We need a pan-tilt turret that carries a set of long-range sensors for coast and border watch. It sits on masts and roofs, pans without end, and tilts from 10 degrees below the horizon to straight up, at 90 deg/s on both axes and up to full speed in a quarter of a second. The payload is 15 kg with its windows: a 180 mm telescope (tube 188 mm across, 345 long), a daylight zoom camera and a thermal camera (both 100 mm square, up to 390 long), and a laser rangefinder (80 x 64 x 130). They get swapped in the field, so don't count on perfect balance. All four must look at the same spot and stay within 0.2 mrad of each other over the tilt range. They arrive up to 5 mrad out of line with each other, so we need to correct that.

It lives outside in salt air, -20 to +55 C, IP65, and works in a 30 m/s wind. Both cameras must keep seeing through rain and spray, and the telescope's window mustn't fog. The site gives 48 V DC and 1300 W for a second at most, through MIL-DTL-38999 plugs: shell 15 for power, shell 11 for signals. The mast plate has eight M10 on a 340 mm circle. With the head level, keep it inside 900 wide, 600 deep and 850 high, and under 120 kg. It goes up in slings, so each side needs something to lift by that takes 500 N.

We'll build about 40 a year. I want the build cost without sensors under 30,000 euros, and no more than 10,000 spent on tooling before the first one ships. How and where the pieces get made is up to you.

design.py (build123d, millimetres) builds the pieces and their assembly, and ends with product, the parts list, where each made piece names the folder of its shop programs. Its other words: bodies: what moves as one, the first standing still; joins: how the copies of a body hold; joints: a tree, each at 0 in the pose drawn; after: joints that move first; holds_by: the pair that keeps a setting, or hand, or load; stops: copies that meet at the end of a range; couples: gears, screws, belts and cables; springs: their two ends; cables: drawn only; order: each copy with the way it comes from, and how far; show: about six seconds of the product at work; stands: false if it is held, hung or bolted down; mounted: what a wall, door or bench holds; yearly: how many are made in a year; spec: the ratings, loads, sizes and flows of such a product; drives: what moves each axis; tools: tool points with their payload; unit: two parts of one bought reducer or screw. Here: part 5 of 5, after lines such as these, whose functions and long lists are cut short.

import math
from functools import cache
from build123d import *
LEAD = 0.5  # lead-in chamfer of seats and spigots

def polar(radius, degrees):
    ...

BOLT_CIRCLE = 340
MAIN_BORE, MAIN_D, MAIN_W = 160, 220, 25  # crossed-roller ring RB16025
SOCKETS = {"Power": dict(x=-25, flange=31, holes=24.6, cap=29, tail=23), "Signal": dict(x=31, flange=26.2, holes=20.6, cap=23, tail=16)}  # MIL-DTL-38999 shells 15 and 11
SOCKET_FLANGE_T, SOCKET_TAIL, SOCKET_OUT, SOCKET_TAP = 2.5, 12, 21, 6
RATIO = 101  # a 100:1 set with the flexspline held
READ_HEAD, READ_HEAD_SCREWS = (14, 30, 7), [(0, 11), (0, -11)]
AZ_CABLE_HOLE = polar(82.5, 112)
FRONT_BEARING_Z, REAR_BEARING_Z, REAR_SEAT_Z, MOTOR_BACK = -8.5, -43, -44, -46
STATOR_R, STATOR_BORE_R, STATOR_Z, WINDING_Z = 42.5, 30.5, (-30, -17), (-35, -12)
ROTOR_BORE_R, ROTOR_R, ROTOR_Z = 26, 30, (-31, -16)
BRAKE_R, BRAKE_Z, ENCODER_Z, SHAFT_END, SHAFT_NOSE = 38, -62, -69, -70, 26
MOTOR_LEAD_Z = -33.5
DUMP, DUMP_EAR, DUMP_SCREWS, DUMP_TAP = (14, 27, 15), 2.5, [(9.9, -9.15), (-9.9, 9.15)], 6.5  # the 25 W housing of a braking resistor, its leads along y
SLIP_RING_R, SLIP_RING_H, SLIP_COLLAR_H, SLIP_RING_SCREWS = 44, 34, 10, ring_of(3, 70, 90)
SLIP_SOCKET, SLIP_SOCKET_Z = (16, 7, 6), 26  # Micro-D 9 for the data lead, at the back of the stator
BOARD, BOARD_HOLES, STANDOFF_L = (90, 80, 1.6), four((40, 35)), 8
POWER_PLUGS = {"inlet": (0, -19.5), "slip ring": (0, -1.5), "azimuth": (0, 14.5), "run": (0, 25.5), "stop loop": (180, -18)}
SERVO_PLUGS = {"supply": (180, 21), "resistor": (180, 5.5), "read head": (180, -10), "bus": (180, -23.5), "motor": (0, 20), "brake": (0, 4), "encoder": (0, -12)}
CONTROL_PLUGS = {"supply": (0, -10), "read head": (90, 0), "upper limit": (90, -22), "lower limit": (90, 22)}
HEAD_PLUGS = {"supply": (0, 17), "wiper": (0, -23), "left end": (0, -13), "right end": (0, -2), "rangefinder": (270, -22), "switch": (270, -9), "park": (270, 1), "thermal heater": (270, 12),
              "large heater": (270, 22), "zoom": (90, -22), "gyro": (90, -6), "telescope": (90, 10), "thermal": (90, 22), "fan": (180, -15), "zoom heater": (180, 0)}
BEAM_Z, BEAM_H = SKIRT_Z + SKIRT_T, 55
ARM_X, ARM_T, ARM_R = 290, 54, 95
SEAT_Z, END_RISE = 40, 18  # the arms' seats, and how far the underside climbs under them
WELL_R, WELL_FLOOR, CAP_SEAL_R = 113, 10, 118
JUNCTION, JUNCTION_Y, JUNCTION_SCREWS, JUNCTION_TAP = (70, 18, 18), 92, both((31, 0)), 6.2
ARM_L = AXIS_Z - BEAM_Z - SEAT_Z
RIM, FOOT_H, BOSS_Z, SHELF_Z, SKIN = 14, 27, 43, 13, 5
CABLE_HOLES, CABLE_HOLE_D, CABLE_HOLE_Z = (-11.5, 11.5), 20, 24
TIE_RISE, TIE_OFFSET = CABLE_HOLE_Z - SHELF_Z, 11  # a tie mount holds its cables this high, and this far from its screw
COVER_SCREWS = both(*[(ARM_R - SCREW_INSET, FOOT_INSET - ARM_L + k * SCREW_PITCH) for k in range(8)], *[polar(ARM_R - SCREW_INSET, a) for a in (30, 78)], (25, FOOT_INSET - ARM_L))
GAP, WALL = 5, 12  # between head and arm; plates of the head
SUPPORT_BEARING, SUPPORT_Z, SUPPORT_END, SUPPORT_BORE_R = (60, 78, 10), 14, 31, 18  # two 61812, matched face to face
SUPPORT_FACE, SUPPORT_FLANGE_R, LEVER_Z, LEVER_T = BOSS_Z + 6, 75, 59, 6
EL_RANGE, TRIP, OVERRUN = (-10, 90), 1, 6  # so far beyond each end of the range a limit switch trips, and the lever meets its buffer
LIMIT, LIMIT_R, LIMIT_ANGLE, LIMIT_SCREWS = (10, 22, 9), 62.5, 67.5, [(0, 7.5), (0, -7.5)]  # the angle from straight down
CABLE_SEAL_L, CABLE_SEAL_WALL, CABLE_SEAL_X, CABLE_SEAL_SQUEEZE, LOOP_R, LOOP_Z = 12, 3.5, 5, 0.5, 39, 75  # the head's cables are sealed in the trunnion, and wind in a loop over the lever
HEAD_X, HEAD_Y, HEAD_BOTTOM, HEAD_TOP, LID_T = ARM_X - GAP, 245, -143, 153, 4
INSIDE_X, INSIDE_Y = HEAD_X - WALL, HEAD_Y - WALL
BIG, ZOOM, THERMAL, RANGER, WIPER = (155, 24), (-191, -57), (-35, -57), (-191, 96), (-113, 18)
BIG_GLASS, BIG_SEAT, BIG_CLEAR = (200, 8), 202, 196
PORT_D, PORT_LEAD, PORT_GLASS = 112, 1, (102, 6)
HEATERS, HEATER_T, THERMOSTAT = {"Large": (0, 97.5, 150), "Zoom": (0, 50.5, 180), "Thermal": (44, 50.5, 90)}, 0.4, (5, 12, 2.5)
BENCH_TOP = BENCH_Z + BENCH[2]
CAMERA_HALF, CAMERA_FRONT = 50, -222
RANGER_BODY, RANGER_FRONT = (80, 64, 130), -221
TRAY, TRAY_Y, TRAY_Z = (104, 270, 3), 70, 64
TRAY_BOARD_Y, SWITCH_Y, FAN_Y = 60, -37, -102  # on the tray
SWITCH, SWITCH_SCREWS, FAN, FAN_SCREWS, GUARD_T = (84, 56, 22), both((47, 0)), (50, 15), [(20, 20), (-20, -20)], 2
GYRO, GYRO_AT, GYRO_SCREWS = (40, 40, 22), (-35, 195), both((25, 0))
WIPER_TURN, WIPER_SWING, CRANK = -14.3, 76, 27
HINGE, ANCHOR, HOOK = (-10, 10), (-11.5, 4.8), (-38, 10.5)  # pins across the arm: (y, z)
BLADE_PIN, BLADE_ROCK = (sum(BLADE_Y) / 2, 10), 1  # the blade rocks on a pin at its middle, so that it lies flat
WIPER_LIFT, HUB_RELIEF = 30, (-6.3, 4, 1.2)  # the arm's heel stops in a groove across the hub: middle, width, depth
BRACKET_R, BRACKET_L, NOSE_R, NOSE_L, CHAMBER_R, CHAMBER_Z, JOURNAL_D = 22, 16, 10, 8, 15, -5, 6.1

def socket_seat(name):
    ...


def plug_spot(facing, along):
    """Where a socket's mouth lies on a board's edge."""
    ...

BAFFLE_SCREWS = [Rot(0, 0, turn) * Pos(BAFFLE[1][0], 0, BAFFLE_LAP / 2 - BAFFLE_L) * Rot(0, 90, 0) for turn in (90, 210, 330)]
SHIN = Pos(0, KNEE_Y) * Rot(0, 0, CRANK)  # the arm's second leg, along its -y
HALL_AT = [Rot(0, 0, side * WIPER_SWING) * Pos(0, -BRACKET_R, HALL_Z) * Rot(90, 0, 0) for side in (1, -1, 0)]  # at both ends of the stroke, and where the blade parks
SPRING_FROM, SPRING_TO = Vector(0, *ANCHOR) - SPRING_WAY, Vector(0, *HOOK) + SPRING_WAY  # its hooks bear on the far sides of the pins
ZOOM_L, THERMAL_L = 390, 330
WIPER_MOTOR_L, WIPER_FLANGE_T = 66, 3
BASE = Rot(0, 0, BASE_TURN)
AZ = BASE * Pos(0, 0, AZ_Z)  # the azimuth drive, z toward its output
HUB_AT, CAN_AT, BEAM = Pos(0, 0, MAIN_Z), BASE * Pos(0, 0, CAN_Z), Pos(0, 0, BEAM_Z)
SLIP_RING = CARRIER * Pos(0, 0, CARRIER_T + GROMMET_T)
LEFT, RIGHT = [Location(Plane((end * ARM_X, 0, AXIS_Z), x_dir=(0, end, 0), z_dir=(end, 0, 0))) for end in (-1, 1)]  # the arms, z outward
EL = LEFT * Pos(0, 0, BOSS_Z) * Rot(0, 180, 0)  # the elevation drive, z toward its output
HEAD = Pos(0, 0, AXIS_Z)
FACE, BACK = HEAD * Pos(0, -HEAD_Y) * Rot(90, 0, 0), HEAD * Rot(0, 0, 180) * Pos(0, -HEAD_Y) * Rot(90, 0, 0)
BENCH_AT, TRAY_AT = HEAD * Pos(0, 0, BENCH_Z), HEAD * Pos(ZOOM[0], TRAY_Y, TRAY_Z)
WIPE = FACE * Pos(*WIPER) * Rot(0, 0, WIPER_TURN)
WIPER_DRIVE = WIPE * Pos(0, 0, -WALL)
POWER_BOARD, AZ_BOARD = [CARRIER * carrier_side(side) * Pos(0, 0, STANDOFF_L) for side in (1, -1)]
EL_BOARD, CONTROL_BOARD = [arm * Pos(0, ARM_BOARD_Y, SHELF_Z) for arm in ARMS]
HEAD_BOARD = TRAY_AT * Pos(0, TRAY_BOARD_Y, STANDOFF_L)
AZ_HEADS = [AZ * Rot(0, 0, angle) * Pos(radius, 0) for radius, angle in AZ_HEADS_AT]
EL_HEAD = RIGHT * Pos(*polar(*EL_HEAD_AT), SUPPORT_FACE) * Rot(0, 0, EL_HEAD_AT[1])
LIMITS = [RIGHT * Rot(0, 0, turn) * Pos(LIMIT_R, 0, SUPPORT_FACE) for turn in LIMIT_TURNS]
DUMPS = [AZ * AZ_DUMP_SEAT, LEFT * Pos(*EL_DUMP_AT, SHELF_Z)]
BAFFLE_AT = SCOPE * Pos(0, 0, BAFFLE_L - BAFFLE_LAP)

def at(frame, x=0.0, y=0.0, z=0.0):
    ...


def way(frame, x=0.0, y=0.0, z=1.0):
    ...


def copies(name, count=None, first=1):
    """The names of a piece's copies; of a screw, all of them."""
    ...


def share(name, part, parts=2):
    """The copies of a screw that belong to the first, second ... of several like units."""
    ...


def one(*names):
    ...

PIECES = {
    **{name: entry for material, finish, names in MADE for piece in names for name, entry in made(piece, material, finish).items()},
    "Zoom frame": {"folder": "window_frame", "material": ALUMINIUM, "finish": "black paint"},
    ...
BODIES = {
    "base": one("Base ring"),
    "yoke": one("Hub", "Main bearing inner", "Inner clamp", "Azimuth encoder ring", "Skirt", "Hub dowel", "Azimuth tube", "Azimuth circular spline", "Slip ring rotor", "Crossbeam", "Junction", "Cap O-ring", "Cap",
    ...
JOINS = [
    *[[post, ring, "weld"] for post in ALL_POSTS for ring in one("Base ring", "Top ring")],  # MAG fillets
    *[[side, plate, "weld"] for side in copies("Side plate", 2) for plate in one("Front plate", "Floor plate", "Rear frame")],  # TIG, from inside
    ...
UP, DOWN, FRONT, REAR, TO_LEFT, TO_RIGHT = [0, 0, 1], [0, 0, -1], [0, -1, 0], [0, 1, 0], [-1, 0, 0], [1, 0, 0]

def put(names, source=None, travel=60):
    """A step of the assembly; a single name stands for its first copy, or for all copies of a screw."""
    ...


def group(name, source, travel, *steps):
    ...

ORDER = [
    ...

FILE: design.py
    *group("telescope", UP, 300, put(one("Telescope", "Telescope corrector")), put(copies("Scope riser", 2), DOWN), put("Telescope screw", DOWN), put("Baffle", FRONT),
           *[put(f"Baffle screw-{n}", way(BAFFLE_AT * p), 12) for n, p in enumerate(BAFFLE_SCREWS, 1)]),
    *[put(name, UP, 300) for name in ("Riser screw", "Gyro", "Gyro screw")],
    *group("tray", UP, 300, put("Tray"), put(copies("Standoff", 4, 9), DOWN), put(copies("Tray portal", 2), DOWN), put("Tray screw", UP), put("Head board", UP), put(share("Board screw", 5, 5), UP),
           put("Network switch", UP), put("Switch screw", UP), put("Fan", UP), put("Fan guard", UP), put("Fan screw", UP)),
    put("Tray portal screw", UP, 300), *[put(f"{name}-{n}", source, 20) for n, source in ((1, TO_RIGHT), (2, TO_LEFT)) for name in ("Tie mount", "Tie screw")],
    put("Braking resistor-2", TO_LEFT), put(share("Resistor screw", 2), TO_LEFT), put("Purge valve", REAR), put("Breather valve", REAR),
    put("Hatch cord", REAR), put("Hatch cover", REAR), put("Hatch screw", REAR), *group("lid", UP, 40, put("Lid"), put("Lid cord", DOWN)), put("Lid screw", UP),
    *[put(names, out, 90) for n, out, board, cover in ((1, TO_LEFT, "Servo board-2", "Left cover"), (2, TO_RIGHT, "Controller board", "Right cover"))
      for names in (board, share("Board screw", n + 2, 5), f"Cover cord-{n}", cover, copies("Cover screw", len(COVER_SCREWS), (n - 1) * len(COVER_SCREWS) + 1))],
]

BEND = 4  # radius of a cable's bends, in diameters, where there is room
PLUG_Z = BOARD[2] + 2.6  # the sockets' middles above a board's underside


def run(body, frame, *corners):
    return [(body, (frame * Pos(*corner)).position) for corner in corners]


def plug(body, board, socket, out=20):
    """A cable's end in a board's socket, and its first corner."""
    (x, y), (dx, dy) = plug_spot(*socket), polar(1, socket[0])
    return run(body, board, (x - 2 * dx, y - 2 * dy, PLUG_Z), (x + out * dx, y + out * dy, PLUG_Z))


def radial(body, frame, angle, z, *radii):
    return run(body, frame, *[(*polar(radius, angle), z) for radius in radii])


def cable(d, *runs, finish="black rubber"):
    """Straight runs between the corners, joined by round bends; a corner without a body hangs free."""
    bodies, corners = zip(*[corner for part in runs for corner in part])
    ways = [(b - a).normalized() for a, b in zip(corners, corners[1:])]
    halves = [0, *[math.tan(math.radians(a.get_angle(b)) / 2) for a, b in zip(ways, ways[1:])], 0]
    room = [((b - a).length - 0.5) / max(s + t, 1e-6) for a, b, s, t in zip(corners, corners[1:], halves, halves[1:])]
    through = [(bodies[0], corners[0], ways[0])]
    for body, spot, half, before, after, *fits in zip(bodies[1:], corners[1:], halves[1:], ways, ways[1:], room, room[1:]):
        radius = min(BEND * d, *fits)
        middle = spot + (after - before).normalized() * radius * (math.hypot(1, half) - 1) if half > 0.01 else spot
        through += [(body, spot - before * radius * half, before)] * (half > 0.2) + [(body, middle, (before + after).normalized())] + [(body, spot + after * radius * half, after)] * (half > 0.2)
    through.append((bodies[-1], corners[-1], ways[-1]))
    return {"d": d, "finish": finish, "through": [[body, [round(v, 2) for v in spot], [round(v, 3) for v in heading]] for body, spot, heading in through if body]}


def drive_leads(body, drive, board, outs, radii):
    """Motor, brake and motor encoder, from their servo board."""
    ends = (("motor", 4, -90, MOTOR_LEAD_Z, STATOR_R - 1.5), ("brake", 2, -90, (BRAKE_Z + MOTOR_BACK) / 2, BRAKE_R), ("encoder", 3, -90, (ENCODER_Z + BRAKE_Z) / 2, BRAKE_R))
    return [cable(d, plug(body, board, SERVO_PLUGS[name], out), between, radial(body, drive, angle, z, radius, end)) for (name, d, angle, z, end), (out, between), radius in zip(ends, outs, radii)]


def to_arm(arm, x, across, up):
    """From the terminal block along the beam's duct, and up through an arm's foot."""
    end, y, z = way(arm)[0], at(arm, across)[1], WELL_FLOOR + 14
    return (run("yoke", BEAM, (x, JUNCTION_Y - JUNCTION[1] / 2, z), (x, y, z), (end * (ARM_X + CABLE_HOLE_Z - SEAT_Z + z), y, z))
            + run("yoke", arm, (across, -ARM_L, CABLE_HOLE_Z), (across, FOOT_H + up - ARM_L, CABLE_HOLE_Z)))


def to_head(x, side):
    """Up the right arm, round a loop over the stop lever that winds and unwinds with the elevation, and through the trunnion's two seals."""
    across, r, bore = CABLE_HOLES[0] + 3 * side, LOOP_R + 3 * side, CABLE_SEAL_X * side
    return (to_arm(RIGHT, x, across, 48) + run("yoke", RIGHT, (r, -120, LOOP_Z), (r, r, LOOP_Z)) + run(None, RIGHT, (-r, r, LOOP_Z))
            + run("head", RIGHT, (-r, -r, LOOP_Z), (bore, -r, LOOP_Z), (bore, 0, LOOP_Z), (bore, 0, SUPPORT_END))
            + run("head", HEAD, (HEAD_X, bore, 0), (INSIDE_X - TIE_RISE - 7, bore, 0), (INSIDE_X - TIE_RISE, 3 * side, 90), (INSIDE_X - TIE_RISE, 3 * side, HEAD_TOP - 12)))


def socket_lead(name, x=0.0, y=0.0, out=15):
    return run("base", CAN_AT * socket_seat(name), (x, y, -SOCKET_TAIL), (x, y, -SOCKET_TAIL - out))


def from_head_board(d, name, out, *corners, end=()):
    return cable(d, plug("head", HEAD_BOARD, HEAD_PLUGS[name], out), run("head", HEAD, *corners), end)


def heater_leads(name, out, corners, centre, depth, gap, reach):
    """A heater's two wires, side by side from its thermostat out through the gap behind its window."""
    (facing, along), (_, outer, angle), pane = HEAD_PLUGS[f"{name.lower()} heater"], HEATERS[name], FACE * Pos(*centre)
    radius, pad = outer - THERMOSTAT[0] / 2 - LEAD, depth + HEATER_T + THERMOSTAT[2]
    return [cable(0.8, plug("head", HEAD_BOARD, (facing, along + side), out), run("head", HEAD * Pos(0, 0, side / 2), *corners),
                  radial("head", pane, angle + side, -gap, reach, radius), radial("head", pane, angle + side, -pad, radius)) for side in (1, -1)]


def port(y, x):
    """A socket of the Ethernet module, and the lead's first corner."""
    return run("head", TRAY_AT * Pos(0, SWITCH_Y + y, TRAY[2] + SWITCH[2] / 2), (SWITCH[0] / 2, 0), (x - ZOOM[0], 0))


def chain(name):
    """A dust cap's chain, from its stud to a flange screw."""
    corner, cap = SOCKETS[name]["holes"] / 2, SOCKETS[name]["cap"] / 2
    return cable(1.5, run("base", CAN_AT * socket_seat(name), (0, 0, SOCKET_OUT + 2), (0, 0, SOCKET_OUT + 9), (0, -cap - 7, SOCKET_OUT + 5), (cap + 5, -cap, 16), (corner + 1, corner + 1, 15), (corner + 1, corner + 1, 5.5)), finish="stainless steel")


DECK = TRAY_Z + STANDOFF_L + PLUG_Z  # height of the head board's leads
ZOOM_BACK, THERMAL_BACK, TAIL_X = CAMERA_FRONT + ZOOM_L, CAMERA_FRONT + THERMAL_L, BIG[0] - 36
# Rails
#   48 V inlet, 11 A rated and 27 A for a second: power socket (46 A), XT60 plug, 20 A blade fuse and suppressor on the power board. The case is earthed at the pedestal's stud.
#   48 V drive, 5 A for azimuth (15 A fuse) and 3 A for elevation (10 A fuse), three times that for a second, on XT30 and MR30 plugs (30 A peak).
#     It passes two transistor switches in series, which start softly; each is held on by one channel of the remote stop button, and read back, over the signal socket.
#   48 V payload, 2.7 A (5 A fuse), not switched: over the slip ring to the controller and the head board.
#   12 V 3.5 A, 24 V 1.4 A and 5 V: converters on the head board. 12 V and 5 V for gates, encoders and switches: converters on the servo and controller boards.
#     All converters stand 100 V at their inputs, since the suppressor can let through up to 87 V.
# Drivers and inputs
#   Each motor: its servo board's three-phase bridge, 15 A peak. Above 53 V that board's chopper turns braking energy into heat in its resistor: 720 W, 13 J a stop.
#   Each brake: that board's switch, chopped to 24 V. The stop button's second channel also runs along the bus leads, shuts the bridges down and closes the brakes.
#   Motor encoders and both azimuth read heads, in a BiSS-C chain: servo boards. Elevation read head and both limit switches: controller.
#   The controller takes RS-422 from the signal socket, and leads the servo boards and the head board over CAN. Video leaves by the Ethernet module.
#   Head board: bridge for the wiper motor, inputs for its three Hall switches, the gyro and the rangefinder, switches for three heaters and the fan, supplies for the cameras.
# Each lead is a sheathed cable with all its cores, and ends in a keyed plug that is not drawn
CABLES = [
    # in the can: the three leads of its sockets are 220 to 330 long, so that they are plugged in with the can held beside the carrier
    cable(6, socket_lead("Power", out=18), run("base", BASE, (-72, -52, 32), (-72, 50, 32), (-30, 78, 40)), plug("base", POWER_BOARD, POWER_PLUGS["inlet"], 33)[::-1]),
    cable(5, socket_lead("Signal", -2, -2, 17), run("base", BASE, (72, -53, 32), (72, 54, 32), (32, 68, 34)), radial("base", SLIP_RING, 90, SLIP_SOCKET_Z, 70, SLIP_RING_R + SLIP_SOCKET[2])),
    cable(3, socket_lead("Signal", 3, 4, 13), run("base", BASE, (34, -57, 70), (-10, -80, 72), (-10, -80, 100), (45, -72, 100)), plug("base", POWER_BOARD, POWER_PLUGS["stop loop"], 18)[::-1]),
    cable(4.5, plug("base", POWER_BOARD, POWER_PLUGS["azimuth"], 29), plug("base", AZ_BOARD, SERVO_PLUGS["supply"], 29)[::-1]),
    cable(4.5, plug("base", POWER_BOARD, POWER_PLUGS["slip ring"], 27), radial("base", SLIP_RING, 78, 14, 63, SLIP_RING_R)),
    cable(2, plug("base", POWER_BOARD, POWER_PLUGS["run"], 12), run("base", BASE, (-20, 62, 92), (-48, 62, 62)), plug("base", AZ_BOARD, (180, SERVO_PLUGS["bus"][1] + 3), 12)[::-1]),
    cable(3, plug("base", AZ_BOARD, SERVO_PLUGS["bus"], 14), radial("base", SLIP_RING, 105, 14, 61, SLIP_RING_R)),
    *drive_leads("base", AZ, AZ_BOARD, [(27, []), (14, []), (16, [])], (68, 59, 61)),
    cable(3, plug("base", AZ_BOARD, SERVO_PLUGS["resistor"], 24), run("base", BASE, (-35, 84, 92)), run("base", DUMPS[0], (0, -DUMP[1] / 2 - 22, DUMP[2] / 2), (0, -DUMP[1] / 2, DUMP[2] / 2))),

    cable(2.5, plug("base", AZ_BOARD, SERVO_PLUGS["read head"], 13), run("base", AZ, (*AZ_CABLE_HOLE, -60), (*AZ_CABLE_HOLE, READ_HEAD[2] / 2)), run("base", AZ_HEADS[0], (-3, READ_HEAD[1] / 2, READ_HEAD[2] / 2))),
    cable(2.5, run("base", AZ_HEADS[0], (0, -READ_HEAD[1] / 2, READ_HEAD[2] / 2)), *[radial("base", AZ, angle, READ_HEAD[2] / 2, 85) for angle in range(70, -71, -20)],
          run("base", AZ_HEADS[1], (0, READ_HEAD[1] / 2, READ_HEAD[2] / 2))),
    chain("Power"), chain("Signal"),
    # from the slip ring's rotor up the bore tube, and out to the arms
    *[cable(5, run("yoke", Pos(x, 0), (0, -3, at(SLIP_RING)[2] + SLIP_RING_H), (0, -3, BEAM_Z + WELL_FLOOR + 14), (0, JUNCTION_Y - JUNCTION[1] / 2, BEAM_Z + WELL_FLOOR + 14))) for x in (-3.2, 3.2)],
    cable(5, to_arm(LEFT, -16, CABLE_HOLES[0], 20), run("yoke", LEFT, (-74, -250, SHELF_Z + PLUG_Z + 16)), plug("yoke", EL_BOARD, SERVO_PLUGS["supply"], 29)[::-1]),
    cable(3, to_arm(LEFT, -22.4, CABLE_HOLES[1], 20), run("yoke", LEFT, (-58, -245, SHELF_Z + PLUG_Z + 10)), plug("yoke", EL_BOARD, SERVO_PLUGS["bus"], 13)[::-1]),
    cable(5, to_arm(RIGHT, 22.4, CABLE_HOLES[1], 20), run("yoke", RIGHT, (68, -255, SHELF_Z + PLUG_Z + 2)), plug("yoke", CONTROL_BOARD, CONTROL_PLUGS["supply"], 23)[::-1]),
    # in the arms
    *drive_leads("yoke", EL, EL_BOARD, [(out, run("yoke", LEFT, (x, -135, z), (x / 2, -112, z + 32))) for out, x, z in ((25, 62, 38), (16, 50, 52), (30, 46, 62))], (75, 75, 75)),
    cable(3, plug("yoke", EL_BOARD, SERVO_PLUGS["resistor"], 22), run("yoke", DUMPS[1], (-15, 55, 5), (0, 30, DUMP[2] / 2), (0, DUMP[1] / 2, DUMP[2] / 2))),
    cable(3, plug("yoke", CONTROL_BOARD, CONTROL_PLUGS["read head"]), run("yoke", RIGHT, (18, -95, SUPPORT_FACE + 3.5)), run("yoke", EL_HEAD, (30, 9, 3.5), (READ_HEAD[0] / 2, 9, 3.5))),
    *[cable(2.5, plug("yoke", CONTROL_BOARD, CONTROL_PLUGS[name]), run("yoke", RIGHT, (side * 46, -90, SUPPORT_FACE + 7)), run("yoke", limit, (2, -side * 36, 7), (2, -side * LIMIT[1] / 2, 7)))
      for name, side, limit in zip(("lower limit", "upper limit"), (1, -1), LIMITS)],
    # into the head: supply with CAN, and Ethernet
    cable(5, to_head(16, 1), run("head", HEAD, (0, 147, HEAD_TOP - 12)), plug("head", HEAD_BOARD, HEAD_PLUGS["supply"], 40)[::-1]),
    cable(5, to_head(9.6, -1), run("head", HEAD, (0, 54, HEAD_TOP - 12)), port(21, -105)[::-1]),
    # in the head
    cable(4, port(-21, -122), run("head", HEAD, (-122, 12, -30), (ZOOM[0] + CAMERA_HALF - 2, 12, -30))),
    cable(4, port(-7, THERMAL[0] - 15), run("head", HEAD, (THERMAL[0] - 15, 26, THERMAL[1] + CAMERA_HALF))),
    cable(4, port(7, 30), run("head", HEAD, (30, 160, 30), (TAIL_X, 160, 30))),
    from_head_board(3, "zoom", 50, (ZOOM[0] - 22, 220, -40), (ZOOM[0] - 22, ZOOM_BACK, -40)),
    from_head_board(3, "gyro", 40, (GYRO_AT[0], 210, DECK), (*GYRO_AT, -40), (*GYRO_AT, BENCH_TOP + GYRO[2])),
    from_head_board(3, "telescope", 28, (40, 198, DECK), (80, 180, 40), (TAIL_X, 180, 40)),
    from_head_board(3, "thermal", 14, (-70, 184, DECK), (-70, 140, -40), (-70, THERMAL_BACK, -40)),
    from_head_board(3, "rangefinder", 16, (ZOOM[0] - 22, 74, 105), (ZOOM[0] - 22, RANGER_FRONT + RANGER_BODY[2], 105)),
    from_head_board(3, "switch", TRAY_BOARD_Y - BOARD[1] / 2 - SWITCH_Y - SWITCH[1] / 2),
    from_head_board(3, "fan", 14, (-250, TRAY_Y + FAN_Y, DECK), (ZOOM[0] - FAN[0] / 2, TRAY_Y + FAN_Y, DECK)),
    from_head_board(3, "wiper", 33, (WIPER[0], -100, WIPER[1]), end=run("head", WIPER_DRIVE, (0, 0, -BRACKET_L - WIPER_MOTOR_L))),
    *[from_head_board(1.5, name, out, (x, 80, 96), (x, -200, 96), end=run("head", WIPER_DRIVE * hall, (0, 0, 11), (0, 0, 1)))
      for name, out, x, hall in zip(("right end", "left end"), (52, 42), (-94, -116), HALL_AT)],
    from_head_board(1.5, "park", 24, (-100, 66, DECK), (-100, 40, -12), (-110, -205, -14), end=run("head", WIPER_DRIVE * HALL_AT[2], (0, 0, 11), (0, 0, 1))),
    *heater_leads("Zoom", 26, [], ZOOM, PORT_GLASS[1], 19.5, 71),
    *heater_leads("Thermal", 20, [(THERMAL[0], 70, DECK)], THERMAL, PORT_GLASS[1], 19.5, DECK - THERMAL[1]),
    *heater_leads("Large", 10, [(20, 80, DECK), (20, -215, 100)], BIG, BIG_GLASS[1], WALL + 1.2, 125),
]
product = {
    "name": "Multi-sensor pan-tilt optical turret",
    "yearly": 40,
    "pieces": PIECES,
    "bodies": BODIES,
    "joins": JOINS,
    "joints": [
        {"name": "azimuth", "type": "hinge", "on": "base", "moves": "yoke", "at": at(HUB_AT, z=MAIN_W / 2), "axis": UP},
        {"name": "elevation", "type": "hinge", "on": "yoke", "moves": "head", "at": at(HEAD), "axis": TO_LEFT, "range": list(EL_RANGE)},
        {"name": "azimuth rotor", "type": "hinge", "on": "base", "moves": "azimuth rotor", "at": at(AZ, z=sum(ROTOR_Z) / 2), "axis": UP},
        {"name": "elevation rotor", "type": "hinge", "on": "yoke", "moves": "elevation rotor", "at": at(EL, z=sum(ROTOR_Z) / 2), "axis": TO_LEFT},
        {"name": "wiper", "type": "hinge", "on": "head", "moves": "wiper hub", "at": at(WIPER_DRIVE), "axis": FRONT, "range": [-WIPER_SWING, WIPER_SWING]},
        {"name": "wiper lift", "type": "hinge", "on": "wiper hub", "moves": "wiper arm", "at": at(WIPE, 0, *HINGE), "axis": way(WIPE, -1, 0, 0), "range": [0, WIPER_LIFT]},
        {"name": "blade rock", "type": "hinge", "on": "wiper arm", "moves": "wiper blade", "at": at(WIPE * SHIN, 0, *BLADE_PIN), "axis": way(WIPE * SHIN, 1, 0, 0),
         "range": [-BLADE_ROCK, BLADE_ROCK], "after": {"wiper lift": WIPER_LIFT / 2}, "holds_by": "load"},
    ],
    "stops": [{"joint": "wiper lift", "at": WIPER_LIFT, "between": one("Wiper arm", "Wiper hub")}],
    "couples": [{"follows": f"{axis.lower()} rotor", "drive": axis.lower(), "ratio": RATIO, "between": one(f"{axis} wave generator", f"{axis} circular spline"), "unit": True} for axis in ("Azimuth", "Elevation")],
    "springs": [{"copy": "Wiper spring-1", "from": ["wiper hub", at(WIPE, *SPRING_FROM)], "to": ["wiper arm", at(WIPE, *SPRING_TO)]}],
    # Motor 1.43 N m rated and 4.6 peak, x 101 at 75%; the size 25 gear limits the elevation. 90 deg/s is 1515 rpm.
    "drives": [
        {"joint": "azimuth", "by": ["Stator-1", "Rotor-1"], "rated": 107, "peak": 333, "speed": 90, "brake": True},
        {"joint": "elevation", "by": ["Stator-2", "Rotor-2"], "rated": 67, "peak": 157, "speed": 90, "brake": True},
        {"joint": "wiper", "by": one("Wiper motor", "Wiper shaft"), "rated": 0.8, "peak": 1.5, "speed": 150},
    ],
    # The payload is the sensors, which are drawn, and balanced to 10 mm; as the worst case it is counted once more, at the face
    "tools": [{"on": "Front plate-1", "at": at(FACE), "payload_kg": 15}],
    "cables": CABLES,
    "order": ORDER,
    "show": [
        {"move": {"azimuth": -50, "elevation": 25}, "seconds": 1},
        {"move": {"azimuth": 50, "elevation": 80}, "seconds": 1.6},
        {"move": {"azimuth": 0, "elevation": -10}, "seconds": 1.4},
        {"move": {"elevation": 0, "wiper": -WIPER_SWING}, "seconds": 0.6},
        {"move": {"wiper": WIPER_SWING}, "seconds": 1},
        {"move": {"wiper": 0}, "seconds": 0.6},
    ],
    "stands": False,
    "mounted": one("Base ring"),
    "spec": {"size": [816, None, 753], "grams": 88000, "volts": 48, "watts": 1300, "ip": 65, "hot": dict.fromkeys(one("Large heater", "Zoom heater", "Thermal heater"), 45),
             "mates": [["Base ring-1", f"PCD {BOLT_CIRCLE}"]],
             "loads": [{"on": "Front plate-1", "newtons": 115, "way": REAR, "at": at(FACE, 0, 100)}, *[{"on": f"{name}-{n}", "newtons": newtons, "way": UP} for name, newtons in (("Handle bar", 500), ("Lifting eye", 1000)) for n in (1, 2)]]},
}
